**Hand-over after the visit: piano-playing robot for show tables**

The buyer is an integrator that builds attractions for showrooms and museums. It wants a table-top humanoid upper body that plays two keyboards, with two seven-axis arms, two five-fingered hands and a head that pans and tilts. Its present customer wants visitors to stop and watch. We expect 20 robots a year.

**What it must fit**
- One two-octave keyboard per hand, 282 x 141 x 27 mm. White keys are 19.6 mm apart, their tops 78 mm above the table. A key needs about 1 N.
- The keys lie about half a metre in front of the shoulders, so that the hands are seen. Reach from shoulder to fingertip: at least 600 mm.
- The integrator's own computer rides inside: 115 x 111 x 38 mm, VESA 75, 12 V, 40 W.
- Its stereo camera goes in the head and must see keys and visitors: 90 x 25 x 25 mm, two M3 threads 45 mm apart.
- The table may be drilled.

**Targets**
- Body without arms and head: at most 400 mm wide and 250 mm deep. Top of the head: at most 750 mm above the table at any tilt.
- Mass with keyboards and stands: under 30 kg.
- Payload: 1 kg in each hand, with the arm in any position.
- Four notes a second from each hand.
- 230 V socket, 600 W rating.
- Indoors, 10 to 30 °C, eight hours a day, a short piece every ten minutes.

**Safety and site work**
- Emergency stop to ISO 13850, within the attendant's reach. One stuck contact must not defeat it.
- When it is stopped or loses power, the arms and hands must stay where they are.
- With the drives stopped, one person must be able to move an arm by hand.
- Hands will be knocked. The crew must change one on site in half an hour with hand tools.

**Cost**
Build cost should stay under 30,000 euro. Processes and suppliers are open.

The designer's answer:

### What the keys and the payload ask of an arm

I put the shoulder 386 mm above the table. The keys are then 308 mm lower and 500 mm forward, 587 mm away in a straight line. Links of 230 and 240 mm and a 245 mm hand give 715 mm, so the elbow stays bent while playing.

The worst static load is a straight, level arm with 1 kg at the palm's front edge. I estimate 3 kg for the upper arm, 2.5 kg for the forearm and 0.6 kg for the hand, each near its middle:

- Shoulder: (3 x 0.115 + 2.5 x 0.35 + 0.6 x 0.57 + 1 x 0.594) x 9.81 = 21 N m.
- Elbow: (2.5 x 0.12 + 0.6 x 0.34 + 1 x 0.364) x 9.81 = 8.5 N m.
- Wrist: (0.6 x 0.1 + 1 x 0.124) x 9.81 = 1.8 N m.

The pad is 9.5 mm wide on a 19.6 mm key pitch, which leaves 5 mm of error each way.

### Ten joints from two modules

Planetary gearheads are cheaper, but 10 arcmin of backlash at the shoulder is 0.0029 x 715 = 2 mm at the fingertip. Several such joints in a row use up the 5 mm. I take strain wave sets of 100:1.

Shoulder pitch and roll share a size 17 module, rated at 31 N m with a 70 N m peak. Upper arm twist, elbow and forearm twist share a size 14 module of 10 and 36 N m. Twist with a bent elbow sees the elbow's 8.5 N m. The motors suffice: 0.5 x 100 x 0.7 = 35 N m and 0.25 x 100 x 0.7 = 17.5 N m. Two designs for ten joints also serve the cost aim, because setups and spares repeat.

Each module has a crossed roller output bearing, a frameless motor, a spring-applied brake, a driver board and two encoders. The brake holds 0.5 x 100 = 50 N m at the output, against the 21 N m needed. A hollow tube of 7.5 mm bore carries the wiring through the middle.

### Forks at shoulder roll and elbow

A module carried on one side only would put the whole tilting moment on its output bearing. At roll and elbow I add a second cheek on a ball bearing behind the module. At the shoulder the two bearings are 87 mm apart, so 21 N m puts at most 21 / 0.087 = 240 N on the rear one.

Shoulder pitch has no room for a second cheek outside the torso. Its crossed roller bearing takes about 28 N m alone, which must be checked against the bearing's rating.

### A wrist narrow enough to watch

Pitch and yaw use bought size 8 actuators, rated at 3.3 N m. With both at the wrist the forearm would end in a lump, so the pitch actuator sits 61 mm back and drives a gimbal through a crank and a rod. Both levers are 18 mm. A pin stops the pitch at 62° each way, well before the rod's dead points at 90°.

### Fingers on every second key

Tendons from the forearm would make a lighter hand, but they cross two wrist axes and would have to be re-strung at every hand change. I put the drives in the hand, which then comes off with eight screws and one cable.

A finger that holds a servo is 23 mm wide, more than one white key. The four fingers therefore stand 33 mm apart and fan out to every second key, 39 mm apart. That suits simple chords, but on neighbouring white keys two fingers all but touch.

A linear actuator bends the knuckle with 0.4 N m. Over 100 mm to the pad that is 4 N. The middle joint also bends the linked tip, which lengthens its lever from 55 to about 73 mm. Its 0.15 N m gives 2 N, still above the key's 1 N.

### A plate box that holds the shoulders and the electrics

The 400 mm width leaves room for both pitch modules to lie inside, with 144 mm between them. The frame is a bolted box of 6061 plate: base and flanks 8 mm, shoulder plates 12 mm, front and back 4 mm. A welded frame would need machining after welding to bring the two shoulders true.

The box must be bolted down. With both loaded arms straight forward, the tipping moment is 2 x 21 = 42 N m. The robot's 24 kg and the 2 kg in its hands, taken at the shoulder line 94 mm behind the front edge, resist with only 24 N m. Four M8 bolts come up through the table.

Supply, computer and power board sit on the back plate, which is wired on the bench. The head turns on two bus servos. The keys lie about 45° below it, so it tilts 45° each way.

### Made without moulds

At an assumed 30,000 euro, a mould for the chest alone would add 1,500 euro to each of the first year's 20 robots. The shells, palms and finger segments are sintered PA12, about 2 to 2.5 mm thick in the shells, with bosses and cable ways built in. Plates are laser-cut, then bored, drilled or tapped where they need it. Module rings are turned. The shoulder and elbow brackets, which join faces at right angles, are milled from 6061 block.

### One cable through each arm

At 48 V an arm's 240 W needs 5 A. At 12 V it would need 20 A, too much for the AWG 20 wires that fit the tube. The bus runs from board to board, and keyed 7 mm couplers join the modules through ways at least 8 mm wide. In each module it twists only between a tie over the board and a rubber grip at the hub.

The hand has its own cable outside, from elbow to palm. Its free bow is 265 mm, of which the joints take up at most 251 mm.

### Stopping, and letting go

Two contactors in series feed all 46 drives, so one stuck contact still leaves the other to open. The stop button sits in a station on the table. Stopping also cuts the brakes' current, so that they close. One stuck contact there could keep them open, so that feed too has two contactors in series, one on each stop channel. A spring-return switch on the back frees one arm's brakes while somebody guides it, through two contacts in series for each arm; it needs the 48 V supply to be live. The computer has its own converter ahead of the contactors and stays on.

### Assembly and hand changes

Modules are built and tested first. The frame goes together around the pitch modules, then each arm is built outward from the shoulder. Roll and elbow modules are closed only after their barrels have passed through the arm's plates. Each fork's second cheek goes on last and is bonded to its bearing.

To change a hand, the crew takes out four cover screws, unplugs and frees the cable, and removes four M3 screws. Two dowels locate the new hand.

### Check against the brief

- **Body size:** met, 350 x 183 mm of the 400 x 250 mm allowed.
- **Height:** met. Looking up 45°, the head's front corner is at 546 + (110 + 45) x 0.707 = 656 mm, below the 750 mm.
- **Mass:** estimated at 26 kg with keyboards and stands; to be weighed.
- **Reach:** met, 715 mm where 600 mm is asked.
- **Payload:** missed in a pinch, otherwise to be tested. On the estimated masses a load lying in the palm stays within every joint's rating. Hooked on the fingers, 65 mm further out, it takes 9.2 of the elbow's 10 N m, which isn't shown until the forearm and hand are weighed and the sum is repeated, and the shoulder pitch bearing is still to be checked. A thumb pinch holds only about 0.4 kg, also an estimate. To hold 1 kg, the thumb's drives need at least 1 / 0.4 = 2.5 times the torque, in a thicker thumb. Its pad, 70 mm from the knuckle, then presses with 2.5 x 0.15 / 0.07 = 5.4 N, so three fingers of 2 N each must oppose it; that leaves nothing for a slippery load, and the grip must be tested.
- **Key force:** met, 2 N at the weakest joint for a key's 1 N.
- **Four notes a second:** to be tested. The knuckle's 185°/s moves the pad at about 0.3 m/s.
- **Computer and camera:** met, both on their own hole patterns. There is room for 115 x 111 x 38 mm and 90 x 25 x 25 mm, and a 12 V converter of 120 W feeds the computer's 40 W. The keys are at the end of the head's tilt, about 45° down; raised, it looks at the visitors.
- **230 V, 600 W:** 230 V is met, 600 W isn't shown. The supply gives 600 W at 48 V. At full output the socket also feeds its losses, and so gives more than 600 W. The robot's greatest draw has to be worked out, and the drives' power capped if it is too high.
- **Eight-hour duty at 10 to 30 °C:** to be tested. If all fifteen drives of a hand were held at their rating, its converters would overheat, by estimate. The hand board must therefore measure its temperature, and the software lower the fingers' torque from 70 °C; the model has neither yet. Behind it, a thermal cut-out on the board switches the converters off at 80 °C until the next start; the board's parts are bought for 85 °C. The fingers then let go of what they hold, which stays open until they have drives that hold when dead.
- **Emergency stop:** one stuck contact is covered, in the drives' power, the brakes' feed and the release switch; ISO 13850 is still to be assessed. The station stands 370 mm behind the shoulder line; the buyer must say where the attendant will be, so that it can be put within reach. Nothing reports a first stuck contact in the release switch, which that assessment must judge.
- **Staying put:** met for the five braked axes of each arm, with 50 N m against at most about 22 N m, missed at the wrist and fingers, which have no brakes. An unpowered hand sinks, in pitch as far as its stop. The wrist needs actuators with holding brakes that the release switch also frees, and the fingers need drives that hold when dead but slip when pulled open, or a visitor's finger stays caught. Both, like the thicker thumb, will be bulkier and heavier, and the elbow has only 10 - 9.2 = 0.8 N m to spare, so its load must be worked out again.
- **Moving an arm by hand:** missed when the mains is off, otherwise to be tested. One hand must hold the switch on the back while the other carries the arm. Shoulder pitch and the twist axes have no hard stops, so a careless guide could overwind the cable; they need end stops. At shoulder pitch their angles have to be worked out together with the places of the keyboards and the stop station, which a lowered arm can meet first. At the twist axes only 1 mm is free between the screw heads of the arm twist module and the elbow bracket, and 3.5 mm between those of the forearm twist module and the forearm's root, so room for stops that bear a push has to be found. A battery must feed the switch when the mains is off, or nobody can free a trapped visitor. For one arm's five brakes it must give 5 x 6 = 30 W at 48 V, and more once the two wrist axes have brakes too; its size, charger and place have to be worked out.
- **Hand change:** hand tools suffice; half an hour is to be tested. A whole arm is harder, because its bonded rear cheek must be drawn off.
- **Cost:** not costed; parts and labour must be priced against the 30,000 euro before release. Two shared modules, laser-cut plates and mould-free shells serve it.

### Open points

The model that follows has none of these changes yet. All four hold up its release:

- wrists and fingers that hold without power
- a thumb for 1 kg
- arm release without mains
- end stops at shoulder pitch and the twist axes

design.py (build123d, millimetres) builds the pieces and their assembly, and ends with product, the parts list, where each made piece names the folder of its shop programs. Part 1 of 5:

FILE: design.py
"""Table-top humanoid that plays two keyboards: two seven-axis arms, two five-fingered hands and a pan and tilt head."""
import math
from bisect import bisect
from collections import defaultdict
from contextlib import contextmanager
from functools import cache
from itertools import accumulate
from types import SimpleNamespace

from build123d import *


# ---------------------------------------------------------------- skeleton
RIGHT, LEFT = -1, 1  # the robot's own sides, as signs of x
SIDE = {RIGHT: "right", LEFT: "left"}
SHOULDER_X, SHOULDER_Z = 247, 386
UPPER_ARM, FOREARM = 230, 240
NECK_Y, TILT_Z = -27, 546
ARM_AXES = ("shoulder pitch", "shoulder roll", "arm twist", "elbow", "forearm twist", "wrist pitch", "wrist yaw")
# The ranges are the controller's. Limbs this thick, on one line with the elbow, meet at 125 degrees
ARM_RANGE = [(-180, 180), (-10, 180), (-90, 90), (-10, 125), (-90, 90), (-62, 62), (-30, 30)]
ARM_POSE = {RIGHT: (10, 22, 14, 76, -22, 8, 6), LEFT: (12, 24, 32, 85, -28, 4, -14)}
FINGERS = ("index", "middle finger", "ring finger", "little finger")
# for each: spread toward the little finger's side, knuckle, middle joint
FINGER_POSE = {RIGHT: [(-9, 10, 36), (-5, 10, 30), (-3, 10, 30), (7, 10, 36)], LEFT: [(-18, 10, 36), (-12, 10, 36), (-3, 10, 30), (3, 10, 36)]}
BEND_RANGE = (0, 90)
THUMB_POSE, SWING_RANGE = (2, 80, 50), (-80, 20)  # swing from straight down, knuckle, tip
GREETING = {RIGHT: (35, 15, -15, 15, 70, 25, -15), LEFT: (35, 15, -30, 8, 75, 25, 15)}
PLAYING = [{RIGHT: (3, -3, 1, -2, 0, -2, -3), LEFT: (10, -7, 2, -12, 1, -2, 1)}, {RIGHT: (1, -8, 4, 1, 5, -2, -7), LEFT: (10, -13, 5, -12, 4, -3, -4)}]
PLAYING_SPREADS = [(-10, -6, -2, 2), (-5, -1, 3, 7)]  # from straight ahead: they put the four pads on the middles of every second white key
HEAD_TILT, TILT_RANGE, PAN_RANGE = 37, (-45, 45), (-90, 90)
# rated and peak torque in N m, and degrees a second
WRIST_DRIVE, NECK_DRIVE, KNUCKLE_DRIVE, MICRO_DRIVE = (3.3, 4.8, 225), (0.7, 2, 330), (0.4, 0.75, 185), (0.15, 0.5, 500)
PAYLOAD = 1  # kg in each hand

# ---------------------------------------------------------------- fits and fasteners
SLIP = 0.04  # off the shaft of a pilot
BOND = 0.04  # off the shaft of a glued seat
TRUE, TIGHT = 0.005, 0.01  # play and interference of the seats that centre a reducer; each is finish-turned to the measured piece that it takes
RING_BOND = 0.03  # on the seat of a thin bearing's outer ring, for retaining compound
PLAY = 0.3  # round printed pieces
PIN_GRIP, PIN_RUN = -0.03, 0.03  # on a reamed hole of the fingers in which a pin is pressed, or turns
E_CLIP = {2: (1.5, 4, 0.4), 3: (2.3, 6, 0.6)}  # DIN 6799, by the pin's diameter: groove, outside, thickness
PIN_HEAD, PIN_TAIL = 0.6, 0.8  # a hinge pin's head, and its end beyond the clip
DOWEL, DOWEL_TIGHT, DOWEL_SLIP = 3, 2.98, 3.02  # the pin, and its reamed holes in the piece that keeps it and in the one that comes off
DOWEL_L, DOWEL_IN = 10, 6  # its length, and how much of that is pressed in
RUN = 0.5  # between links that turn past each other
LEAD = 0.5  # lead-in chamfer
CLEAR = {2: 2.4, 2.5: 2.9, 3: 3.4, 4: 4.5, 5: 5.5}
HEAD_D = {2: 3.8, 2.5: 4.5, 3: 5.5, 4: 7, 5: 8.5}  # ISO 4762
HEAD_BORE = {2: 4.4, 3: 6, 4: 8}
SINK = 2.24  # ISO 10642: head diameter in thread diameters
PITCH = {2: 0.4, 2.5: 0.45, 3: 0.5, 4: 0.7, 5: 0.8, 8: 1.25}
EDGE_THREAD = 14  # depth of the M4 threads in edges
# Every screw and ring in a metal thread has medium thread lock, which also seals the tapped holes round the reducers; the earth screws, those on toothed washers and the lids have none.
TAPPING_PILOT = {2.2: 1.7, 2.9: 2.3}
SKIN = 2.5  # wall of the large printed shells
THIN = 2  # wall of the small ones
BUS_D, LEAD_D, BEND_RADIUS = 1.4, 0.6, 3.2  # wires of the arms and the fingers; bends in diameters
COUPLER_D, COUPLER_L = 7, 20  # joins the leads of two modules, and passes every cable way

# ---------------------------------------------------------------- joint modules, along z from the hub's face inward
PLATE = 6  # cheeks and inner plates of shoulder and elbow
FRONT = PLATE + RUN  # the housing's mounting face
PILOT_H, HUB_DOWEL_AT, FLANGE_DOWEL_AT = 2, 270, 300  # the two dowels give each joint its zero; the flange's enters only the housing that lies on the link
HUB_FLOOR = 8
ROLLER_Z, ROLLER_W = 10, 8
LOCK_W, FINE_PITCH, SPANNER_PIN = 3.5, 0.75, 1.5
SEAL_W, SEAL_SECTION = 3, 3.5
SPLIT_Z, FLANGE_BACK = 21, 36
WEB_Z, SPLINE_SEAT, HEAD_ROOM = 22, 2, 3.3  # the spline carrier's web, the depth of its seat, and the room for the heads of the spline's screws
KEY_PIN_AT, KEY_PIN_L, KEY_PIN_HOLE = 60, 16, 3.1  # pressed through the carrier; it clocks both housings
CLAMP_GAP, GLAND = 0.1, (1.4, 0.8)  # the flanges stay apart, so that the spigot always clamps the output bearing
TIE_DEPTH = 3.9  # counterbores of the screws that tie the two housings
WALL_T, SHIELD_T, SHIELD_THREAD = 7, 6, 9
BALL_BORE, BALL_OD, BALL_W, BALL_FLANGE = 15, 24, 5, (26, 1.1)  # bearing 6802; the front one has a flange, which takes the wave generator's pull
BALL_SEAT, BALL_FLOAT, JOURNAL_GRIP = BALL_OD + RING_BOND, 0.1, 0.005  # a bonded seat, and the rear ring's float each way, between the shield's lip and the brake; journals are k5
SHAFT_BORE, SHAFT_END, SHAFT_FLATS, SHAFT_COLLAR = 11, 14, 13, 18
FLATS_ROOM = 0.2  # off the shaft, across its flats, so that the round seat alone centres what they drive
TUBE_OD, TUBE_BORE, TUBE_LIP, LINER_BORE, LINER_L, LINER_FLANGE = 10, 7.5, 9.5, 6, 5, 0.5
TUBE_TIP, TUBE_FLAT = 9.5, 4.5  # the encoder hub's seat, and its flat from the axis
TUBE_WAIST, TUBE_WAIST_END = 9.2, 22  # on the small tube: the heads of the flexspline's screws run down beside it; it ends short of the seal's track
BOSS_BORE, TUBE_SEAL_D, TUBE_BUSH_L = 11, 14, 2.5  # the tube's foot centres the flexspline in the hub by this bore
BOSS_DOWEL_HOLE = 3.05  # the flexspline is ordered with these: its dowels back the six screws up against a shock, and don't pull it off centre
BRAKE_D, BRAKE_T, BRAKE_PCD, BRAKE_ANGLE = 46, 10, 41, 90
LEAD_WAY_R, LEAD_WAY_D, LEAD_HOLE = 20.5, 5, 6
BRAKE_LEAD, BRAKE_NOTCH, BRAKE_SOCKET, BRAKE_PLUG_H = (21.5, 104), 3, (19.5, 120), 6.3  # radius and angle; the lead rises through a notch in the board, to a socket on top
BOARD_D, BOARD_HOLE, BOARD_T, BOARD_GAP = 49, 12, 1.6, 3
# Both encoder discs have two tracks, of 32 and 31 pole pairs. Poles of 1.28 mm lose their field within 2 mm, so each chip reads only its own disc.
MAGNET_D, MAGNET_T, MAGNET_GAP, READ_R = 30, 1.2, 1.3, 11.24  # the gap is the chip's 0.9 and 0.4 of air
MAGNET_BORE, MAGNET_HUB_D, MAGNET_HUB_L, MAGNET_HUB_LIP = 12.7, 16, 3, (8, 0.5)
LID_T, LID_THREAD, LID_RELIEF, LID_ROOM, VENT_D = 2.5, 4, (1.3, 0.6), 15.5, 4.2
TRUNNION_D, TRUNNION_BORE, SUPPORT_OD, SUPPORT_W, SUPPORT_LIP = 17, 12, 26, 5, 23  # bearing 6803
SUPPORT_SEAT = SUPPORT_OD + RING_BOND
CABLE_HOLE, BUS_PADS_AT, BUS_PADS_R = 8, (0, 60, 144), 19.5  # the first two sets of pads lie at the housing's holes
BUSH_BORE, BUSH_L = 4.4, 2.5  # a longer bush would meet the lid's thread
BUNDLE_D, GRIP_BORE, TUBE_GRIP_L = 3.4, 3, 8  # the bus, and the rubber bushes that squeeze it where it leaves a module
LEAD_BRIDGE_H, LEAD_BRIDGE_T, LEAD_BRIDGE_R, LEAD_BRIDGE_W = 5, 1, 10, 2.8
LEAD_TIE_R, LEAD_TIE = 12.6, (1.8, 0.8)


def module(**sizes):
    """A module's sizes, and those that follow from its output bearing's bore (ring), its reducer and its motor."""
    m = SimpleNamespace(**sizes)
    m.hub_d, m.roller_od, m.core_d, m.tube_d, m.flange_d = m.ring + 5, m.ring + 16, m.ring + 10, m.ring + 18, m.ring + 34
    m.spline_pcd, m.flange_pcd, m.room_d, m.lid_thread = m.ring + 4, m.ring + 26, m.core_d + 1.2, m.core_d + 2
    m.seat_z = HUB_FLOOR + m.cup_l
    m.spline_z, m.wall_z = m.seat_z - m.spline_w, m.seat_z + WALL_T
    m.joint_z, m.ball_z = m.spline_z + SPLINE_SEAT, m.wall_z + BALL_FLANGE[1] - BALL_W
    m.stack_z = m.wall_z + 1 + m.winding
    m.shield_z = m.stack_z + m.stack + m.winding + 1
    m.brake_z = m.shield_z + SHIELD_T
    m.rear_z, m.back_z = m.brake_z - BALL_FLOAT - BALL_W, m.brake_z + BRAKE_T
    m.board_z, m.lid_z, m.cable_z = m.back_z + BOARD_GAP, m.back_z + LID_ROOM, m.back_z + 9.6
    m.shaft_end, m.magnet_z = m.board_z - MAGNET_GAP, m.board_z + BOARD_T + MAGNET_GAP
    m.liner_z, m.bridge_z = m.magnet_z + MAGNET_T + MAGNET_HUB_L, m.board_z + BOARD_T + LEAD_BRIDGE_H
    m.tube_end = m.liner_z - MAGNET_HUB_LIP[1]
    m.length, m.lid_d = m.lid_z + LID_T, m.lid_thread + 3
    return m


LARGE = module(size=17, ring=50, pilot_d=28, hub_bore=45, hub_pcd=40, screw=4, teeth_d=43.2, cup_l=28, spline_w=6.5, spline_screws=12, spline_screw_l=12, boss_d=27, boss_pcd=19, boss_screw=5, boss_dowel_pcd=21.5, cable_holes=BUS_PADS_AT[:1],
               stack=10, winding=4.5, gap_d=43, rotor_bore=33, rated=31, peak=70, speed=180)
SMALL = module(size=14, ring=40, pilot_d=24, hub_bore=36.6, hub_pcd=32, screw=3, teeth_d=35.6, cup_l=24.5, spline_w=6, spline_screws=6, spline_screw_l=10, boss_d=23, boss_pcd=17, boss_screw=4, boss_dowel_pcd=18.5, cable_holes=BUS_PADS_AT[:2],
               stack=8, winding=4, gap_d=35, rotor_bore=26, rated=10, peak=36, speed=225)
RATIO, BOSS_T, AIR_GAP = 100, 3.5, 0.6
TUBE_FOOT_END = HUB_FLOOR + BOSS_T - LEAD

# ---------------------------------------------------------------- torso
CHEST_X, CHEST_Y, CROWN_R = 175, -102, 1800
BACK_Y = 80
# Half outlines from the table up to the middle of the top, (x, z), in three runs: flank, shoulder, top.
SHIELD = [[(97, 0), (92, 90), (86, 180), (91, 250), (107, 290), (126, 318), (135, 345)], [(135, 345), (131, 374), (116, 394)], [(116, 394), (88, 405), (45, 407), (0, 408)]]
FLANK = [(141, 0), (141, 90), (143, 180), (146, 250), (149, 284), (158, 302), (CHEST_X, 308)]
SHOULDER_SIDE = [(CHEST_X, 308), (CHEST_X, 370), (CHEST_X, 434)]
COLLAR = [(CHEST_X, 434), (100, 442), (48, 437), (0, 432)]
ROOF = [(CHEST_X, 434), (100, 445), (48, 446), (0, 445)]
ARMPIT_LIFT = {FLANK[-2]: 0.8, FLANK[-1]: 1.6}  # in walls: the back's bevel falls away under the shoulders, so its inside is raised there
BEVEL_Y = [[-82, -86, -87, -83, -77, -74, -72], [-72, -72, -72], [-72, -72, -73, -74]]  # where the bevels meet the sides
FOOT_FACET = [(98, -99.5, -99, 42), (145, -75, -84.5, 64)]  # its two ends: x, y at the table, y and z at the crease
ROOF_Y = -56
SHELL_Z, SHELL_TURN = 0.5, 45
NOTCH_X, NOTCH_Z, NOTCH_GAP = 92, 15, (11, 13)
BASE_T, BASE_FRONT, BASE_BACK = 8, -94, 66
BASE_SCREWS_X = (-70, 0, 70)
TABLE_BOLTS = [(x, y) for x in (-105, 105) for y in (-66, 45)]  # tapped M8, for bolts from under the table
FRAME_Y, FRAME_T = 48, 4
FLANK_X, FLANK_T, FLANK_TOP, FLANK_WINDOW = 138, 8, 296, (30, 12, 276)
FLANK_SCREWS_Z, FLANK_FOOT_Y, FLANK_INSET = (30, 150, 280), (-36, 0, 36), 1
SHOULDER_PLATE_T, SHOULDER_PLATE_Z, SHOULDER_SCREWS_Z = 12, (313, 430), (324, 422)
DECK_X, DECK_Z, DECK_T, DECK_SCREW_X = 60, 416, 8, 45
CHEST_POSTS = [(x * s, z) for x, z in ((58, 385), (123, 168)) for s in (-1, 1)]
DRIVER_WAY = 8  # through the back plate, to the chest's lower screws
BACK_POSTS = [(x * s, z) for x, z in ((105, 385), (116, 148)) for s in (-1, 1)]
EMBLEM_Z, EMBLEM_D, EMBLEM_SEGMENTS, EMBLEM_RING, EMBLEM_EYE, EMBLEM_SPOKE = 325, 72, 9, (20, 31.5), 29, 3.5
EMBLEM_PROUD, EMBLEM_FACE, EMBLEM_DEPTH, EMBLEM_POST_R, LENS_D, LENS_T = 1, 2, 14, 35.5, 65, 2
LIGHT_BOARD_D, LIGHT_SOCKET_Y = 80, -25
NECK_HOLE, NECK_COLLAR = 20, (36, 3.5)

# ---------------------------------------------------------------- electrics on the back plate, (x, z)
SUPPLY, SUPPLY_AT, SUPPLY_HOLES = (225, 124, 41), (0, 76), (150, 50)
COMPUTER, COMPUTER_AT, COMPUTER_HOLES = (115, 111, 38), (-66, 258), (75, 75)  # VESA 75
CONVERTER, CONVERTER_AT, CONVERTER_HOLES = (74, 60, 30), (62, 296), (60, 40)
POWER_BOARD, POWER_BOARD_AT, POWER_BOARD_HOLES, STANDOFF = (104, 96), (56, 206), (94, 86), 8
INLET, INLET_AT, INLET_HOLES, INLET_TABS = (47, 27.5), (-74, 168), 40, [(10, 7), (0, -7), (-14, 0)]  # tabs: live, neutral, earth
PORT_D, PORTS = 16, {"Stop socket": (-8, 152), "Release switch": (-8, 184), "USB socket": (-33, 184), "Network socket": (-33, 152)}
FAN, FAN_T, FAN_HOLES, FAN_AT = 60, 15, 50, (0, 372)
EARTH_AT, TERMINAL_DEPTH, BOOT_WALL, BOOT_H, BOOT_STRETCH = [(-112, 188), (-112, 160)], 6, 2, 30, 1.5
SPRING_WASHER = {3: (3.1, 6.2, 0.8), 4: (4.1, 7.6, 0.9)}  # DIN 127 B
TOOTHED_WASHER = (4.3, 8, 0.5)  # DIN 6798 A, pressed flat; it bites through the anodising
POWER_SOCKETS = {"supply": (-2, -38), "right arm": (-24, 39), "left arm": (24, 39), "converter": (0, 39), "computer": (-47, 23), "stop": (-47, -1), "release": (-47, -16), "fan": (45, 22), "light": (45, 8), "neck pan": (47, -8), "neck tilt": (47, -22)}
NECK_CABLE_Y, NECK_CABLE_SLOT = 20, 5
PORT_WINDOW, PORT_WINDOW_AT = (110, 60), (-50, 168)

# ---------------------------------------------------------------- head, about the tilt axis
HEAD_W, HEAD_FRONT, HEAD_BACK, HEAD_BOTTOM, HEAD_TOP, HEAD_EDGE = 102, -110, 41, -25, 45, 3
WINDOW, WINDOW_Z, PANE_T = (92, 23), 27, 1.5
FACE_RIM, FACE_INSET = 3.5, 0.6
CAMERA, CAMERA_HOLES = (90, 25, 25), 45  # stereo depth camera
TRAY_T, LUG_T = 3, 4
HOOD_POSTS = [(x, y) for x in (-44, 44) for y in (-68, 28)]
POST_D, POST_FOOT_D, POST_FOOT_T, POST_SCREW_Y = 14, 26, 3, 3.5
BRIDGE_T, BRIDGE_R, BRIDGE_SCREWS = 12, 15.5, [(-21, 0), (21, 0)]
NECK_SHEET, NECK_BRACKET_W, NECK_FOOT_Z = 2.5, 25, -15
NECK_SERVO, NECK_SERVO_NOSE, HORN_D, HORN_T, HORN_PCD = (45, 25, 35), 12.5, 24, 2, 20
NECK_SERVO_HOLES = [(x, y) for x in (-17, -28) for y in (-8.5, 8.5)]

# ---------------------------------------------------------------- shoulder and upper arm
FLAT = 32  # inner plates' inner faces from the limb's axis
HUB_FACE = FLAT + FRONT
DISC_R, TAB_L, TAB_W = 43, 65, 68
TAB_SCREW, TAB_SLOT, TAB_CABLE = (58, 27.5), (46, 12, 5), 56
TAB_SUNK_Y, TAB_DOWEL_Y = 16, 8.5  # two more screws under the cap, and the dowels that carry the roll torque
CAP_R, CAP_H, CHANNEL_W, CHANNEL_H, CAP_SCREW_R, CAP_SCREW_PLACES = 31, 10, 42, 8, 37.5, 30
CHANNEL_PANEL, CHANNEL_PANEL_X, CHANNEL_PANEL_DEPTH, CHANNEL_BLEND = (24, 26), 46, 0.6, 20
BRACKET_T, BRACKET_FLANGE, BRACKET_FLOOR, BRACKET_POCKET, BRACKET_WEB, CABLE_WAY = 21.5, (80, 8), 8, 52, 3, 8
TONGUE_L, TONGUE_W = 102, 58
ARM_SCREWS = [(59, 0), (82, -18), (82, 18)]
ARM_DOWELS = [(56, -17), (56, 17)]
SLEEVE_D, SLEEVE_TOP, BAND_Z, BAND_W, SEAM_Z = 80, 46, 134, 1.1, 148
SLEEVE_POCKET_Y, SLEEVE_POCKET_END, SLEEVE_SHELF = 23, 106, 10
TWIST_Z = SEAM_Z + FRONT

# ---------------------------------------------------------------- elbow, about its axis
ELBOW_R, CHEEK_TOP, CHEEK_W = 37, 80, 48
ELBOW_SCREWS, ELBOW_CABLE = [(70, y) for y in (-15, 0, 15)], 58
ELBOW_DOWELS, ELBOW_COUPLER_X = [(62, -8), (62, 8)], 31
ELBOW_BOTTOM, ELBOW_RING_Z, ELBOW_BAR_W, SCOOP = 39.5, 64, 52, 41
SCOOP_COVER, SCOOP_COVER_AT, SCOOP_COVER_T, SCOOP_SCREW = (62, 50), 36, 1, (27, 11)
STOP_R, STOP_NOSE = 42, 5
ELBOW_CAP_R, ELBOW_CAP_H, ELBOW_CAP_SCREW_R, ELBOW_CHANNEL_W = 30, 8, 25.5, 18
ROOT_Z, ROOT_T, ROOT_D, ROOT_W, ROOT_SCREW_Y, ROOT_GROOVE = 39, 12, 76, 40, 9, 5
ROOT_DOWEL_Y = 16.5
HAND_LEAD_AT = (-31, -23)  # y and z of the coupler of the hand's lead, beside the inner plate
CLIP_AT, CLIP_W, CLIP_R, CLIP_FOOT = (47, 23), 6, 3.6, 1.2  # the clamp of the hand's cable, on that plate

# ---------------------------------------------------------------- forearm and wrist, from the elbow
ROLL_Z = ROOT_Z + ROOT_T
SPINE_D, SPINE_END, RAIL_Z = 62, 156, 145
RAIL_X, RAIL_T, RAIL_W, RAIL_END_R, RAIL_SCREW = 26.5, 5, 28, 10, (150.5, 8)
PITCH_DRIVE_Z = 179
WRIST_DRIVE_D, WRIST_DRIVE_L, WRIST_OUT_D, WRIST_OUT_T, WRIST_OUT_PCD, WRIST_BACK_PCD = 38, 45, 26, 1.5, 18, 24
CRANK_R, CRANK_D, CRANK_T = 18, 45, 4
ROD_T, ROD_W, ROD_EYE, ROD_PIN, ROD_PIN_THREAD, ROD_PLAY = 2.5, 7, 10, 6, 3, 0.1
GIMBAL_FLAT, GIMBAL_CORNER, GIMBAL_FLOOR, GIMBAL_TOP, WRIST_SOCKET_Z = 22.5, 12, 3.5, 16, 6.5
PLUG_WINDOW, STOP_PIN, STOP_PIN_L, STOP_RIB_H = (14, 9), 5, 8, 3.6
STOP_SEAT = STOP_PIN + DOWEL_TIGHT - DOWEL
JOURNAL_D, JOURNAL_COLLAR, WRIST_BEARING_OD = 6, 9, 13  # bearing 686
WRIST_BEARING_SEAT, JOURNAL_SEAT = WRIST_BEARING_OD + RING_BOND, JOURNAL_D + RING_BOND
ADAPTER_T, ADAPTER_R, ADAPTER_END = 4, 17, 50
ADAPTER_SCREWS, ADAPTER_DOWELS = [(x, y) for x in (34.5, 44) for y in (-8.5, 8.5)], [(33, 0), (46, 0)]
HEEL_SLEEVE, HEEL_SLEEVE_FLANGE = (3.2, 5, 8), (7, 1)  # the hand's screws clamp on these, not on the nylon
FOREARM_ROWS = [(52, 39.4, 39.4, 2), (93, 39.4, 39.4, 2), (115, 37.5, 37, 2.3), (142, 35.8, 34, 2.9), (177, 35.4, 31.5, 3.1), (238, 35, 28, 3.2)]  # half width, half height, fullness
FOREARM_SCREWS_Z = (ROLL_Z + FLANGE_BACK + PLATE / 2, 148)
CUFF_Z, CUFF_SEAM = 172, (1.2, 0.7)  # the seam round the wrist's end: width and depth

# ---------------------------------------------------------------- hand: x from the wrist toward the fingers, z toward its back
HAND_ROWS = [(29, -39, 39, -21, 39, (3.6, 4), 0), (50, -51, 51, -24, 45, (3.2, 4), 0), (75, -63, 63, -24, 45, (2.9, 5), 0), (98, -67, 67, -24, 40, (3, 5), 0), (118, -67, 67, -24, 30, (3.8, 5), 0), (138, -66, 66, -24, 19.5, (5, 5), 0)]
PALM_FRONT, COVER_MOUTH = 124, (120, 17.2)
BROW_X, BROW, BROW_H = 129, (13, 5), 2  # the low humps over the knuckles
FINGER_PIVOTS = [(112, -49.5), (115, -16.5), (115, 16.5), (112, 49.5)]  # index to little finger of the left hand
SPREAD_RANGE = [(-24, 0), (-18, 12), (-12, 18), (0, 20)]  # near its end a finger needs its neighbour to move too
COVER_POSTS = [(38, -27), (38, 27), (104, -62.5), (104, 62.5)]  # clear of the thumb, for the driver
HAND_BOARD, HAND_BOARD_AT, HAND_BOARD_HOLES = (22, 76), (61.5, 0, -16), 68
HAND_SOCKETS = [(x, 7.2 * (k - 3.5)) for x in (7.4, -7.4) for k in range(8)]
HEEL_W, HEEL_RIB, TAIL_RIB = 28, 4, (74, 6)
THUMB_AT, THUMB_WAY = (78, 42, -41), (61.5, 46)
THUMB_BEND, THUMB_ROOT, THUMB_BASE, THUMB_PHALANX, THUMB_TIP = 45, 12, 44, 38, 30
KNUCKLE, PROXIMAL, MIDDLE, DISTAL, PAD_T = 30, 45, 28, 25, 2
FINGER_W, FINGER_H, FORK_IN, FORK_R, TONGUE = 23, 19, 8.7, 8.5, 13
TIP_HUB_R, TIP_FORK_W, PAD = 8.7, 21, (9.5, 7)
TIP_HOLE_X, TIP_HOLE_D, TIP_HOLE_DEPTH = 13, 2.5, 4  # in the tip's back
TIP_SLOT, TIP_SLOT_AT = (4, 1.8), (4.5, 3.3)  # two, side by side at its root
KNUCKLE_PIN, TAIL_HINGE, END_PIN = (3, -10.9, 10.1), (2, -9, 9), (2, -10.7, 9.3)  # diameter, and y under the head and under the clip
CARRIER_W, CARRIER_FLOOR, KNUCKLE_HOOD = 17, (-2, 1.5), (14.2, 16.4)
LEVER_R, LEVER_ANGLE, TAIL_PIN = 11, 135, (-38, 9)
THREADING = (10.5, 12)  # about this x, and by this angle, the actuator is tilted to pass the carrier's nose
PUSHER_W, PUSHER_L, PUSHER_ROD_D, PUSHER_ROD_L, EYE_R, EYE_W = 12, 51, 3.5, 32, 2.8, 4
SERVO_L, SERVO_R, SERVO_LOW, SERVO_HIGH, SERVO_SCREW_X, FLANGE_D, FLANGE_SCREW = 18, 6, -6.5, 8, -14, 11, 3
LINK_A, LINK_A_ANGLE, LINK_B, LINK_B_ANGLE, LINK_T, LINK_W, LINK_EYE = 5.5, 225, 6.5, 135, 1, 3, 2.03
ANCHOR_T, ANCHOR_PIN_HEAD, IDLER_D, LINK_PIN_L = 0.8, 2.6, 4, 6

# ---------------------------------------------------------------- what stands round it on the table
KEYBOARD, KEY_TOP, WHITE_KEYS = (282, 141, 27), 78, 14
KEYBOARD_AT = {RIGHT: (-239, -532, 12), LEFT: (142, -537, -14)}
STOOL, STOOL_T = (205, 110), 22
STATION, STATION_AT, BUTTON_X = (100, 70, 50), (186, 370), 18

UP, DOWN = (Align.CENTER, Align.CENTER, Align.MIN), (Align.CENTER, Align.CENTER, Align.MAX)
X, Y, Z = Vector(1, 0, 0), Vector(0, 1, 0), Vector(0, 0, 1)


# ================================================================ features
def sin(degrees):
    return math.sin(math.radians(degrees))


def cos(degrees):
    return math.cos(math.radians(degrees))


def polar(r, degrees):
    return r * cos(degrees), r * sin(degrees)


def circle_of(pcd, count, start=0):
    return [polar(pcd / 2, start + 360 * k / count) for k in range(count)]


def corners(size, at=(0, 0)):
    return [(at[0] + a * size[0] / 2, at[1] + b * size[1] / 2) for a in (-1, 1) for b in (-1, 1)]


def frame(origin, x, z):
    return Location(Plane(origin, x, z))


def top(z):
    """A face at that height which looks up."""
    return Pos(0, 0, z)


def under(z):
    """A face at that height which looks down; its y runs the other way."""
    return frame((0, 0, z), X, -Z)


def radial(r, degrees, z):
    """A face that looks away from the z axis."""
    return frame((*polar(r, degrees), z), Z, (*polar(1, degrees), 0))


def holes(face, spots, d, depth, sink=0, bore=None):
    """Holes into a face, with a 90 degree countersink of that diameter or a counterbore (diameter, depth)."""
    with Locations(*[face * Pos(*spot) for spot in spots]):
        Cylinder(d / 2, depth, align=DOWN, mode=Mode.SUBTRACT)
        if sink:
            Cone(d / 4, sink / 2, (sink - d / 2) / 2, align=DOWN, mode=Mode.SUBTRACT)
        if bore:
            Cylinder(bore[0] / 2, bore[1], align=DOWN, mode=Mode.SUBTRACT)


def sunk_holes(face, spots, thread, depth):
    holes(face, spots, CLEAR[thread], depth, sink=SINK * thread)


def seat_bore(face, d, depth, spot=(0, 0)):
    """A bore that fits, with its lead-in."""
    holes(face, [spot], d, depth, sink=d + 2 * LEAD)


def dowel_seats(face, spots, d=DOWEL_TIGHT, depth=DOWEL_IN + 1):
    """Blind holes for dowels; they end in the drill's point."""
    holes(face, spots, d, depth)
    with Locations(*[face * Pos(*spot, -depth) for spot in spots]):
        Cone(0, d / 2, 0.3 * d, align=DOWN, mode=Mode.SUBTRACT)


def dowel_sockets(face, spots):
    """Blind holes that slip over them."""
    holes(face, spots, DOWEL_SLIP, DOWEL_L - DOWEL_IN + 1)


def block(x, y, z, mode=Mode.ADD, at=Location()):
    """A box between two values on each axis."""
    with Locations(at * Pos(sum(x) / 2, sum(y) / 2, sum(z) / 2)):
        Box(abs(x[1] - x[0]), abs(y[1] - y[0]), abs(z[1] - z[0]), mode=mode)


def posts(face, spots, d, height, mode=Mode.ADD):
    with Locations(*[face * Pos(*spot) for spot in spots]):
        Cylinder(d / 2, height, align=UP, mode=mode)


def chamfered(outline):
    """An outline of (r, z) corners; a third number chamfers that corner."""
    points = []
    for before, here, after in zip([outline[-1], *outline], outline, [*outline[1:], outline[0]]):
        if len(here) == 2:
            points.append(here)
            continue
        for other in (before, after):
            share = here[2] / math.dist(here[:2], other[:2])
            points.append(tuple(a + (b - a) * share for a, b in zip(here[:2], other[:2])))
    return points


def spin(outline, mode=Mode.ADD):
    """Revolves an outline about z."""
    with BuildSketch(Plane.XZ) as half:
        Polygon(*chamfered(outline), align=None)
    revolve(half.sketch, Axis.Z, mode=mode)


def ring(inner, outer, z0, z1, lead=0):
    edge = (lead,) if lead else ()
    return [(inner / 2, z0, *edge), (outer / 2, z0, *edge), (outer / 2, z1, *edge), (inner / 2, z1, *edge)]


def plain_ring(inner, outer, width, lead=0):
    with BuildPart() as part:
        spin(ring(inner, outer, 0, width, lead))
    return part.part


def rounded_outline(points, radius):
    with BuildSketch() as outline:
        with BuildLine():
            FilletPolyline(*points, radius=radius, close=True)
        make_face()
    return outline.sketch


def lobe(r, end, half_width, corner=0):
    """A disc with a tongue along x, whose sides are tangent to it."""
    tangent = math.degrees(math.atan2(half_width, end) + math.acos(r / math.hypot(end, half_width)))
    with BuildSketch() as outline:
        with BuildLine():
            ThreePointArc(polar(r, tangent), (-r, 0), polar(r, -tangent))
            Polyline(polar(r, -tangent), (end, -half_width), (end, half_width), polar(r, tangent))
        make_face()
        if corner:
            fillet(outline.vertices().group_by(Axis.X)[-1], corner)
    return outline.sketch


def strap(a, ra, b, rb):
    """Two circles and the tangents between them."""
    way = math.degrees(math.atan2(b[1] - a[1], b[0] - a[0]))
    open_by = math.degrees(math.acos((ra - rb) / math.dist(a, b)))
    on = lambda centre, r, turn: tuple(c + v for c, v in zip(centre, polar(r, way + turn)))
    with BuildSketch() as outline:
        with BuildLine():
            ThreePointArc(on(a, ra, open_by), on(a, ra, 180), on(a, ra, -open_by))
            Line(on(a, ra, -open_by), on(b, rb, -open_by))
            ThreePointArc(on(b, rb, -open_by), on(b, rb, 0), on(b, rb, open_by))
            Line(on(b, rb, open_by), on(a, ra, open_by))
        make_face()
    return outline.sketch


def across(sketch, y0, y1, mode=Mode.ADD, at=Location()):
    """Extrudes an outline drawn in x and z from y0 to y1."""
    extrude(at * frame((0, y1, 0), X, -Y) * sketch, y1 - y0, dir=(at * Pos(0, -1, 0)).position - at.position, mode=mode)


def upright(sketch, z0, z1, mode=Mode.ADD):
    extrude(top(z0) * sketch, z1 - z0, dir=Z, mode=mode)


def figure(*points):
    with BuildSketch() as outline:
        Polygon(*points, align=None)
    return outline.sketch


# ================================================================ sculpted bodies
def cross_section(x, y0, y1, z0, z1, n, mid, slope, side):
    """The outline across X at x: y0 to y1 wide at height mid, z0 to z1 high. n: 2 an ellipse, 3 full, 6 nearly square; (above, below) if they differ. Both halves lean in from mid by slope, the draft."""
    y, half, edges = (y0 + y1) / 2, (y1 - y0) / 2, []
    for high, power in zip((z1 - mid, z0 - mid), n if isinstance(n, tuple) else (n, n)):
        if abs(high) < 1e-6:
            edges.append(Edge.make_line((x, y1, mid), (x, y0, mid)))
            continue
        lean = min(slope * abs(high), 0.6 * half)
        turns = [k * math.pi / 400 for k in range(401)]
        rise = [abs(math.sin(t)) ** (2 / power) if 0 < k < 400 else 0 for k, t in enumerate(turns)]
        fine = [Vector(x, y + (half - lean * r) * math.copysign(abs(math.cos(t)) ** (2 / power), math.cos(t)), mid + high * r) for t, r in zip(turns, rise)]
        run = [0, *accumulate((b - a).length for a, b in zip(fine, fine[1:]))]
        spots = [(bisect(run, s := run[-1] * k / 12) - 1, s) for k in range(1, 12)]
        points = [fine[0], *(fine[i] + (fine[i + 1] - fine[i]) * ((s - run[i]) / (run[i + 1] - run[i])) for i, s in spots), fine[-1]]
        ways = [Vector(0, -lean, way * high).normalized() * (run[-1] / 12) for way in (1, -1)]
        edges.append(Edge.make_spline(points, ways, parameters=list(range(13)), scale=False))
    return Wire([edges[side < 0], Edge.make_line((x, y0, mid), (x, y1, mid))] if side else edges)


def rounded(s, depth, how):
    """Rows that close the end s over depth: a "dome", a barrel about "y" or "z" (which narrows at its tip, for draft), or "flat" with an edge of that radius."""
    x, y0, y1, z0, z1, n, mid = s
    y, out = (y0 + y1) / 2, []
    for f in (0.12, 0.2, 0.3, 0.4, 0.5, 0.6, 0.7, 0.8, 0.87, 0.93, 0.97, 0.99, 1):
        fy, fz = {"dome": (f, f), "y": (1, f), "z": (f, 1 - (1 - f) ** 4 * 1.3), "flat": (1, 1)}[how]
        edge = abs(depth) * (1 - f) * (how == "flat")
        out.append((x + depth * (1 - math.sqrt(1 - f * f)), y + (y0 - y) * fy + edge, y + (y1 - y) * fy - edge, mid + (z0 - mid) * fz + edge, mid + (z1 - mid) * fz - edge, n, mid))
    return out


def even(rows):
    """Rows at even steps, on curves that pass through the given ones and never overshoot them: a loft through uneven sections bulges."""
    flat = [(*r[:5], *(r[5] if isinstance(r[5], tuple) else (r[5], r[5])), r[6]) for r in rows]
    steps = [math.hypot(b[0] - a[0], max(abs(v - u) for u, v in zip(a[1:5], b[1:5]))) for a, b in zip(flat, flat[1:])]
    rates = [[(v - u) / h for u, v in zip(a, b)] for a, b, h in zip(flat, flat[1:], steps)]
    slopes = [rates[0], *([2 * p * q / (p + q) if p * q > 0 else 0 for p, q in zip(a, b)] for a, b in zip(rates, rates[1:])), rates[-1]]
    out, count = [], min(max(round(sum(steps) / 15), 20), 40)
    for i in range(count):
        s, k = i * sum(steps) / (count - 1), 0
        while k < len(steps) - 1 and s > steps[k]:
            s, k = s - steps[k], k + 1
        t, h = s / steps[k], steps[k]
        r = [(1 + 2 * t) * (1 - t) ** 2 * a + t * (1 - t) ** 2 * h * p + t * t * (3 - 2 * t) * b + t * t * (t - 1) * h * q for a, b, p, q in zip(flat[k], flat[k + 1], slopes[k], slopes[k + 1])]
        out.append((*r[:5], (r[5], r[6]), r[7]))
    return out


def laid(rows, wall, start, end, past):
    rows = [(*r[:5], r[5] if len(r) > 5 else 2.5, r[6] if len(r) > 6 else (r[3] + r[4]) / 2) for r in rows]
    if wall:
        slope = lambda k, i: (rows[min(k + 1, len(rows) - 1)][i] - rows[max(k - 1, 0)][i]) / (rows[min(k + 1, len(rows) - 1)][0] - rows[max(k - 1, 0)][0])
        rows = [(r[0], *(r[i] + wall * math.hypot(1, slope(k, i)) * (1 if i % 2 else -1) for i in range(1, 5)), *r[5:]) for k, r in enumerate(rows)]
    for way, how in ((1, start), (-1, end)):
        first, rest = (rows[0], rows[1:]) if way > 0 else (rows[-1], rows[-2::-1])
        first = (first[0] + way * (wall if how else -past * bool(wall)), *first[1:])
        rows = ((rounded(first, way * max(how[0] - wall, 1), how[1]) if how else [first]) + rest)[::way]
    return even(rows)


def sculpted(rows, wall=0.0, start=None, end=None, side=0, past=1.0, draft=1.5, at=Plane.XY):
    """A smooth solid along X through rows (x, y0, y1, z0, z1, n, mid); n and mid may be left off; mid = z0 (a flat bottom) is for solid bodies with square or dome ends only.
    start, end: (depth, "dome", "y", "z" or "flat") closes that end inside the first or last x, round or with an edge radius, and the next row lies further in than depth; None cuts it square and leaves it open.
    With wall: the room inside, which runs past an open end. side: 1 or -1 gives only what lies above or below mid; a room then reaches 1 past it, so that a half shell is the one less the other. at: where X, Y and Z lie."""
    rows = [(*r[:6], r[6] - side * bool(wall)) for r in laid(rows, wall, start, end, past)]
    near = [(rows[max(k - 1, 0)], rows[min(k + 1, len(rows) - 1)]) for k in range(len(rows))]
    steep = [min(math.hypot(1, max(abs(b[1] - a[1]), abs(b[2] - a[2])) / (b[0] - a[0])), 4) for a, b in near]
    return Solid.make_loft([at * cross_section(*r, math.tan(math.radians(draft)) * s, side) for r, s in zip(rows, steep)])


# ================================================================ standard parts
def hex_socket(across_flats, z, depth):
    with BuildSketch(Plane.XY.offset(z)) as socket:
        RegularPolygon(across_flats / 2, 6, major_radius=False)
    extrude(socket.sketch, -depth, mode=Mode.SUBTRACT)


def cap_screw(d, length):
    with BuildPart() as screw:
        spin([(0, -length), (d / 2, -length, 0.12 * d), (d / 2, 0), (HEAD_D[d] / 2, 0), (HEAD_D[d] / 2, d, 0.08 * d), (0, d)])
        hex_socket({2: 1.5, 2.5: 2, 3: 2.5, 4: 3, 5: 4}[d], d, 0.55 * d)
    return screw.part


def sunk_screw(d, length):
    with BuildPart() as screw:
        spin([(0, -length), (d / 2, -length, 0.1 * d), (d / 2, -(SINK - 1) * d / 2), (SINK * d / 2, 0), (0, 0)])
        hex_socket({2: 1.3, 2.5: 1.5, 3: 2, 4: 2.5}[d], 0, 0.44 * d)
    return screw.part


def make_set_screw():
    """M2 x 3, below its top face."""
    with BuildPart() as screw:
        spin([(0, -3), (1, -3, 0.24), (1, 0), (0, 0)])
        hex_socket(0.9, 0, 1.2)
    return screw.part


def tapping_screw(d, length):
    with BuildPart() as screw:
        spin([(0, -length), (0.1 * d, -length), (d / 2, 0.8 * d - length), (d / 2, 0), (0.95 * d, 0), (0.95 * d, 0.48 * d), (0.62 * d, 0.83 * d), (0, 0.83 * d)])
        for turn in (0, 90):
            block((-0.45 * d, 0.45 * d), (-0.1 * d, 0.1 * d), (0.4 * d, d), Mode.SUBTRACT, Rot(0, 0, turn))
    return screw.part


def dowel(d, length):
    with BuildPart() as pin:
        spin([(0, 0), (d / 2, 0, 0.1 * d), (d / 2, length, 0.1 * d), (0, length)])
    return pin.part


def ball_bearing(bore, outer, width, inner_ring):
    """One ring of a shielded ball bearing; the balls and shields go with the outer one."""
    land = bore + 0.32 * (outer - bore)
    return plain_ring(bore, land, width, 0.2) if inner_ring else plain_ring(land + 0.2, outer, width, 0.3)


def make_flanged_outer_ring():
    with BuildPart() as part:
        add(ball_bearing(BALL_BORE, BALL_OD, BALL_W, False))
        spin(ring(BALL_OD - 1, BALL_FLANGE[0], BALL_W - BALL_FLANGE[1], BALL_W))
    return part.part


# ================================================================ joint module: made pieces
def hub_outline(m):
    end, pilot = ROLLER_Z + ROLLER_W + LOCK_W, (m.pilot_d - SLIP) / 2
    return [(TUBE_LIP / 2, -PILOT_H, LEAD), (pilot, -PILOT_H, LEAD), (pilot, 0), (m.hub_d / 2, 0, LEAD), (m.hub_d / 2, ROLLER_Z), (m.ring / 2, ROLLER_Z),
            (m.ring / 2, end, LEAD), (m.hub_bore / 2, end, 0.3), (m.hub_bore / 2, HUB_FLOOR), (BOSS_BORE / 2, HUB_FLOOR, 0.3), (BOSS_BORE / 2, 0), (TUBE_LIP / 2, 0)]


def hub_dowel(m, turned=0):
    return [polar(m.hub_pcd / 2, HUB_DOWEL_AT + turned)]


def flange_dowel(m, turned=0, flipped=False):
    """Its place on the module, or on a link that lies turned to it, or face to face with it."""
    return [polar(m.flange_pcd / 2, (FLANGE_DOWEL_AT + turned) * (-1 if flipped else 1))]


def key_pin(m):
    return [polar(m.flange_pcd / 2, KEY_PIN_AT)]


def hub(m):
    with BuildPart() as part:
        spin(hub_outline(m))
        holes(top(HUB_FLOOR), circle_of(m.boss_pcd, 6, 30), m.boss_screw, HUB_FLOOR + PILOT_H)  # flexspline
        holes(top(HUB_FLOOR), circle_of(m.boss_dowel_pcd, 2), DOWEL_TIGHT, HUB_FLOOR + PILOT_H)
        holes(under(0), circle_of(m.hub_pcd, 6), m.screw, HUB_FLOOR)  # the next link
        holes(under(0), hub_dowel(m), DOWEL_TIGHT, HUB_FLOOR)
    return part.part


def lock_ring_outline(m):
    return ring(m.ring, m.hub_d + 1, 0, LOCK_W, 0.3)


def spanner_holes(m):
    return circle_of((m.ring + m.hub_d + 1) / 2, 6)


def lock_ring(m):
    with BuildPart() as part:
        spin(lock_ring_outline(m))
        holes(top(LOCK_W), spanner_holes(m), SPANNER_PIN, LOCK_W)
    return part.part


def bearing_housing_outline(m):
    nose, seal, gland = FRONT - PILOT_H, m.hub_d / 2 + SEAL_SECTION, m.roller_od / 2 + GLAND[0]
    return [(seal, nose, 0.3), ((m.roller_od - SLIP) / 2, nose, LEAD), ((m.roller_od - SLIP) / 2, FRONT), (m.flange_d / 2, FRONT, LEAD), (m.flange_d / 2, SPLIT_Z - CLAMP_GAP, 0.3),
            (gland, SPLIT_Z - CLAMP_GAP), (gland, SPLIT_Z - GLAND[1]), (m.roller_od / 2, SPLIT_Z - GLAND[1], 0.3), (m.roller_od / 2, ROLLER_Z), (m.core_d / 2, ROLLER_Z), (m.core_d / 2, nose + SEAL_W), (seal, nose + SEAL_W)]


def bearing_housing(m):
    with BuildPart() as part:
        spin(bearing_housing_outline(m))
        holes(under(FRONT), circle_of(m.flange_pcd, 6, 30), CLEAR[m.screw], SPLIT_Z)
        holes(under(FRONT), circle_of(m.flange_pcd, 3), CLEAR[3], SPLIT_Z, bore=(HEAD_BORE[3], TIE_DEPTH))
        holes(top(SPLIT_Z), flange_dowel(m), DOWEL_SLIP, SPLIT_Z)
        holes(top(SPLIT_Z), key_pin(m), KEY_PIN_HOLE, SPLIT_Z)
    return part.part


def spline_carrier_outline(m):
    """Its spigot shares the output bearing's bore and clamps that bearing; its seat centres the circular spline."""
    nose, spigot, seat, way = ROLLER_Z + ROLLER_W, (m.roller_od - TRUE) / 2, (m.core_d + TRUE) / 2, m.teeth_d / 2 + 1
    return [(m.core_d / 2, nose, 0.3), (spigot, nose, LEAD), (spigot, SPLIT_Z), (m.flange_d / 2, SPLIT_Z), (m.flange_d / 2, m.joint_z, 0.3), (seat, m.joint_z, 0.2), (seat, m.spline_z),
            (way, m.spline_z), (way, WEB_Z), (m.core_d / 2, WEB_Z)]


def spline_carrier(m):
    with BuildPart() as part:
        spin(spline_carrier_outline(m))
        face, thick = top(m.joint_z), m.joint_z - SPLIT_Z
        holes(face, circle_of(m.flange_pcd, 6, 30), CLEAR[m.screw], thick)
        holes(face, circle_of(m.flange_pcd, 3), CLEAR[3], thick)
        holes(face, key_pin(m), DOWEL_TIGHT, thick)
        holes(top(m.spline_z), circle_of(m.spline_pcd, m.spline_screws), 3, m.spline_z - WEB_Z)
    return part.part


def motor_housing_outline(m):
    """Its mouth is centred on the circular spline itself."""
    pilot, bore, seat, wall, gland = (m.core_d + TRUE) / 2, (m.core_d + BOND) / 2, (BALL_OD - JOURNAL_GRIP) / 2, m.seat_z + HEAD_ROOM, m.core_d / 2 + GLAND[0]
    floor = m.joint_z + GLAND[1]
    return [(gland, m.joint_z), (m.flange_d / 2, m.joint_z, 0.3), (m.flange_d / 2, FLANGE_BACK, LEAD), ((m.tube_d - SLIP) / 2, FLANGE_BACK), ((m.tube_d - SLIP) / 2, m.length, LEAD),
            (m.lid_d / 2, m.length, 0.3), (m.lid_d / 2, m.lid_z), (m.lid_thread / 2, m.lid_z), (m.lid_thread / 2, m.lid_z - LID_THREAD - 0.8), (m.room_d / 2, m.lid_z - LID_THREAD - 0.8), (m.room_d / 2, m.shield_z), (bore, m.shield_z), (bore, m.stack_z),
            (m.core_d / 2 - 1, m.stack_z), (m.core_d / 2 - 1, m.wall_z), (seat, m.wall_z, 0.2), (seat, wall), (pilot, wall), (pilot, floor, 0.3), (gland, floor)]


def shield_screws(m):
    """Heads of the three radial screws that hold the end shield."""
    return [radial(m.tube_d / 2 - 0.3, 120 * k, m.shield_z + SHIELD_T / 2) for k in range(3)]


def motor_housing(m):
    with BuildPart() as part:
        spin(motor_housing_outline(m))
        face, thick = top(FLANGE_BACK), FLANGE_BACK - m.joint_z
        holes(face, circle_of(m.flange_pcd, 6, 30), CLEAR[m.screw], thick)
        holes(face, circle_of(m.flange_pcd, 3), 3, thick)
        holes(face, flange_dowel(m), DOWEL_SLIP, thick)
        holes(face, key_pin(m), KEY_PIN_HOLE, thick)
        for head in shield_screws(m):
            holes(head * top(0.3), [(0, 0)], CLEAR[3], 5, sink=SINK * 3 + 0.6)
        for angle in m.cable_holes:
            holes(radial(m.tube_d / 2, angle, m.cable_z), [(0, 0)], CABLE_HOLE, 5)
    return part.part


def rotor_shaft_outline(m):
    pilot, journal, collar, seat = (MAGNET_BORE - BOND) / 2, (BALL_BORE + JOURNAL_GRIP) / 2, SHAFT_COLLAR / 2, (m.rotor_bore - BOND) / 2
    first, last = m.stack_z - 1, m.stack_z + m.stack + 1
    return [(SHAFT_BORE / 2, m.spline_z), ((SHAFT_END + TIGHT) / 2, m.spline_z, LEAD), ((SHAFT_END + TIGHT) / 2, m.ball_z - 0.3), (journal, m.ball_z - 0.3, 0.2), (journal, m.ball_z + BALL_W), (collar, m.ball_z + BALL_W),
            (collar, first), (seat, first, LEAD), (seat, last), (seat + 1.5, last), (seat + 1.5, last + 1.5), (collar, last + 1.5), (collar, m.rear_z), (journal, m.rear_z), (journal, m.brake_z, 0.3),
            ((SHAFT_END - SLIP) / 2, m.brake_z), ((SHAFT_END - SLIP) / 2, m.shaft_end - MAGNET_T, 0.2), (pilot, m.shaft_end - MAGNET_T), (pilot, m.shaft_end, 0.2), (SHAFT_BORE / 2, m.shaft_end)]


def rotor_shaft(m):
    with BuildPart() as part:
        spin(rotor_shaft_outline(m))
        for s in (-1, 1):  # flats that drive the wave generator and the brake's disc
            for ends in ((m.spline_z, m.seat_z + PLAY), (m.brake_z, m.length)):
                block((-SHAFT_END, SHAFT_END), (s * (SHAFT_FLATS - FLATS_ROOM) / 2, s * SHAFT_END), ends, Mode.SUBTRACT)
    return part.part

def end_shield_outline(m):
    seat, rim, bore, lip = (BALL_OD + TRUE) / 2, (m.room_d - TRUE) / 2, BALL_OD / 2 - 1.5, SHIELD_T - BALL_W - 2 * BALL_FLOAT
    return [(bore, 0), (rim, 0, 0.3), (rim, SHIELD_T, 0.3), (seat, SHIELD_T, 0.3), (seat, lip), (bore, lip)]


def end_shield(m):
    with BuildPart() as part:
        spin(end_shield_outline(m))
        holes(top(SHIELD_T), circle_of(BRAKE_PCD, 3, BRAKE_ANGLE), 2, SHIELD_T)
        holes(top(SHIELD_T), [(-LEAD_WAY_R, 0)], LEAD_HOLE, SHIELD_T)  # motor leads
        for k in range(3):
            holes(radial(m.room_d / 2, 120 * k, SHIELD_T / 2), [(0, 0)], 3, SHIELD_THREAD)
    return part.part


def lid_outline(m):
    """Its rim fits the housing's recess, which centres the trunnion."""
    end, (wide, deep) = LID_T + RUN + SUPPORT_W, LID_RELIEF
    return [(TRUNNION_BORE / 2, 0, LEAD), (m.lid_thread / 2 - 2.5, 0), (m.lid_thread / 2 - 2.5, -LID_THREAD), (m.lid_thread / 2, -LID_THREAD, LEAD), (m.lid_thread / 2, -wide),
            (m.lid_thread / 2 - deep, -wide), (m.lid_thread / 2 - deep, 0), ((m.lid_d - SLIP) / 2, 0), ((m.lid_d - SLIP) / 2, LID_T, LEAD), (TRUNNION_D / 2 + 1.3, LID_T), (TRUNNION_D / 2 + 1.3, LID_T + RUN), ((TRUNNION_D + JOURNAL_GRIP) / 2, LID_T + RUN), ((TRUNNION_D + JOURNAL_GRIP) / 2, end, LEAD), (TRUNNION_BORE / 2, end, LEAD)]


def lid_vents(m):
    """They also take the pin spanner."""
    return circle_of(m.ring - 4, 4, 45)


def lid(m):
    with BuildPart() as part:
        spin(lid_outline(m))
        holes(top(LID_T), lid_vents(m), VENT_D, LID_T)
    return part.part


def cable_tube_outline(m):
    foot, pilot, stem, tip = (BOSS_BORE + TIGHT) / 2, (BOSS_BORE - TRUE) / 2, (TUBE_OD - RING_BOND) / 2, (TUBE_TIP - RING_BOND) / 2
    root = [(TUBE_WAIST / 2, TUBE_FOOT_END), (TUBE_WAIST / 2, TUBE_WAIST_END), (stem, TUBE_WAIST_END)] if m is SMALL else [(stem, TUBE_FOOT_END)]
    return [(TUBE_BORE / 2, 0, LEAD), (foot, 0, 0.3), (foot, HUB_FLOOR - LEAD), (pilot, HUB_FLOOR), (pilot, TUBE_FOOT_END, 0.3), *root, (stem, m.magnet_z - 0.6), (tip, m.magnet_z - 0.1),
            (tip, m.tube_end, 0.2), (TUBE_BORE / 2, m.tube_end)]


def cable_tube(m):
    with BuildPart() as part:
        spin(cable_tube_outline(m))
        block((TUBE_FLAT, TUBE_OD), (-TUBE_OD, TUBE_OD), (m.magnet_z + MAGNET_T, m.tube_end), Mode.SUBTRACT)  # for the encoder hub's set screw
    return part.part


SET_SCREW = radial(TUBE_FLAT + 3, 0, MAGNET_T + MAGNET_HUB_L / 2 - 0.1)  # a key reaches it through the housing's cable hole


def encoder_hub_outline():
    """It carries the output's encoder disc. Its lip seats on the cable tube's end, which sets the air gap."""
    seat, high, (lip_d, lip_t) = (MAGNET_BORE - BOND) / 2, MAGNET_T + MAGNET_HUB_L, MAGNET_HUB_LIP
    return [(TUBE_TIP / 2, 0, 0.2), (seat, 0, 0.2), (seat, MAGNET_T), (MAGNET_HUB_D / 2, MAGNET_T), (MAGNET_HUB_D / 2, high), (lip_d / 2, high), (lip_d / 2, high - lip_t), (TUBE_TIP / 2, high - lip_t)]


def make_encoder_hub():
    with BuildPart() as part:
        spin(encoder_hub_outline())
        holes(SET_SCREW * top(1), [(0, 0)], 2, 5)
    return part.part


PILLARS = circle_of(BRAKE_PCD, 3, BRAKE_ANGLE)


def make_lead_bridge():
    """It stands on two of the board's pillars. The bus is tied to its tongue, so that no twist reaches the solder."""
    bar = [polar(LEAD_BRIDGE_R / cos(22), BUS_PADS_AT[2] + s * 22) for s in (-1, 1)]
    path, half, neck_end = [PILLARS[0], *bar, PILLARS[1]], LEAD_BRIDGE_W / 2, LEAD_TIE_R + LEAD_TIE[0] / 2 + PLAY
    with BuildPart() as part:
        for a, b in zip(path, path[1:]):
            upright(strap(a, half, b, half), 0, LEAD_BRIDGE_T)
        posts(top(0), PILLARS[:2], 5, LEAD_BRIDGE_T)
        for along, wide in (((LEAD_BRIDGE_R, neck_end), half), ((neck_end, neck_end + 1.2), half + 1)):
            block(along, (-wide, wide), (0, LEAD_BRIDGE_T), at=Rot(0, 0, BUS_PADS_AT[2]))
        holes(top(LEAD_BRIDGE_T), PILLARS[:2], CLEAR[2], LEAD_BRIDGE_T)
    return part.part


def make_large_hub():
    return hub(LARGE)


def make_small_hub():
    return hub(SMALL)


def make_large_lock_ring():
    return lock_ring(LARGE)


def make_small_lock_ring():
    return lock_ring(SMALL)


def make_large_bearing_housing():
    return bearing_housing(LARGE)


def make_small_bearing_housing():
    return bearing_housing(SMALL)


def make_large_spline_carrier():
    return spline_carrier(LARGE)


def make_small_spline_carrier():
    return spline_carrier(SMALL)


def make_large_motor_housing():
    return motor_housing(LARGE)


def make_small_motor_housing():
    return motor_housing(SMALL)


def make_large_rotor_shaft():
    return rotor_shaft(LARGE)


def make_small_rotor_shaft():
    return rotor_shaft(SMALL)


def make_large_end_shield():
    return end_shield(LARGE)


def make_small_end_shield():
    return end_shield(SMALL)


def make_large_lid():
    return lid(LARGE)


def make_small_lid():
    return lid(SMALL)


def make_large_cable_tube():
    return cable_tube(LARGE)


def make_small_cable_tube():
    return cable_tube(SMALL)


def make_driver_board():
    with BuildPart() as part:
        Cylinder(BOARD_D / 2, BOARD_T, align=UP)
        holes(top(BOARD_T), [(0, 0)], BOARD_HOLE, BOARD_T)
        holes(top(BOARD_T), PILLARS, 2.2, BOARD_T)
        upright(strap(polar(*BRAKE_LEAD), BRAKE_NOTCH / 2, polar(BOARD_D, BRAKE_LEAD[1]), BRAKE_NOTCH / 2), 0, BOARD_T, Mode.SUBTRACT)
    return part.part


# ================================================================ joint module: bought pieces
def crossed_roller(m, inner_ring):
    """The row of crossed rollers is drawn as a ridge on the inner ring"""
    pitch, roller, middle = (m.ring + m.roller_od) / 4, 2, ROLLER_W / 2
    with BuildPart() as part:
        if inner_ring:
            spin([(m.ring / 2, 0, 0.4), (pitch - 0.25, 0), (pitch - 0.25, middle - roller), (pitch, middle - roller), (pitch + roller, middle), (pitch, middle + roller), (pitch - 0.25, middle + roller), (pitch - 0.25, ROLLER_W), (m.ring / 2, ROLLER_W, 0.4)])
        else:
            spin([(pitch + 0.25, 0), (m.roller_od / 2, 0, 0.4), (m.roller_od / 2, ROLLER_W, 0.4), (pitch + 0.25, ROLLER_W), (pitch + 0.25, middle + roller), (pitch + 0.25 + roller, middle), (pitch + 0.25, middle - roller)])
    return part.part


def lip_seal(shaft_d, seat_d):  # drawn as fitted, without the oversize of its rim and lip
    bore, outer = shaft_d / 2, seat_d / 2
    wall = (outer - bore) / 4
    with BuildPart() as part:
        spin([(bore + wall, 0), (outer, 0), (outer, SEAL_W), (outer - wall, SEAL_W), (outer - wall, 0.9), (bore + 2 * wall, 0.9), (bore + wall, SEAL_W - 0.3), (bore, SEAL_W - 0.8)])
    return part.part


def hub_seal(m):
    return lip_seal(m.hub_d, m.hub_d + 2 * SEAL_SECTION)


def o_ring(bore):
    with BuildPart() as part:
        Torus(bore / 2 + 0.5, 0.5)
    return part.part


def circular_spline(m):
    with BuildPart() as part:
        spin(ring(m.teeth_d + 0.1, m.core_d, 0, m.spline_w, 0.3))
        holes(top(m.spline_w), circle_of(m.spline_pcd, m.spline_screws), 3.5, m.spline_w)
    return part.part


def flexspline(m):
    r, wall, teeth = m.teeth_d / 2 - 0.15, 0.5, m.cup_l - m.spline_w
    with BuildPart() as part:
        spin([(BOSS_BORE / 2, 0), (m.boss_d / 2, 0), (m.boss_d / 2, 1), (r - 0.25, 1, 1.5), (r - 0.25, teeth - 0.5), (r, teeth), (r, m.cup_l), (r - 0.25 - wall, m.cup_l), (r - 0.25 - wall, 1 + wall, 1.3),
              (m.boss_d / 2, 1 + wall), (m.boss_d / 2, BOSS_T), (BOSS_BORE / 2, BOSS_T)])
        holes(top(BOSS_T), circle_of(m.boss_pcd, 6, 30), CLEAR[m.boss_screw], BOSS_T)
        holes(top(BOSS_T), circle_of(m.boss_dowel_pcd, 2), BOSS_DOWEL_HOLE, BOSS_T)
    return part.part
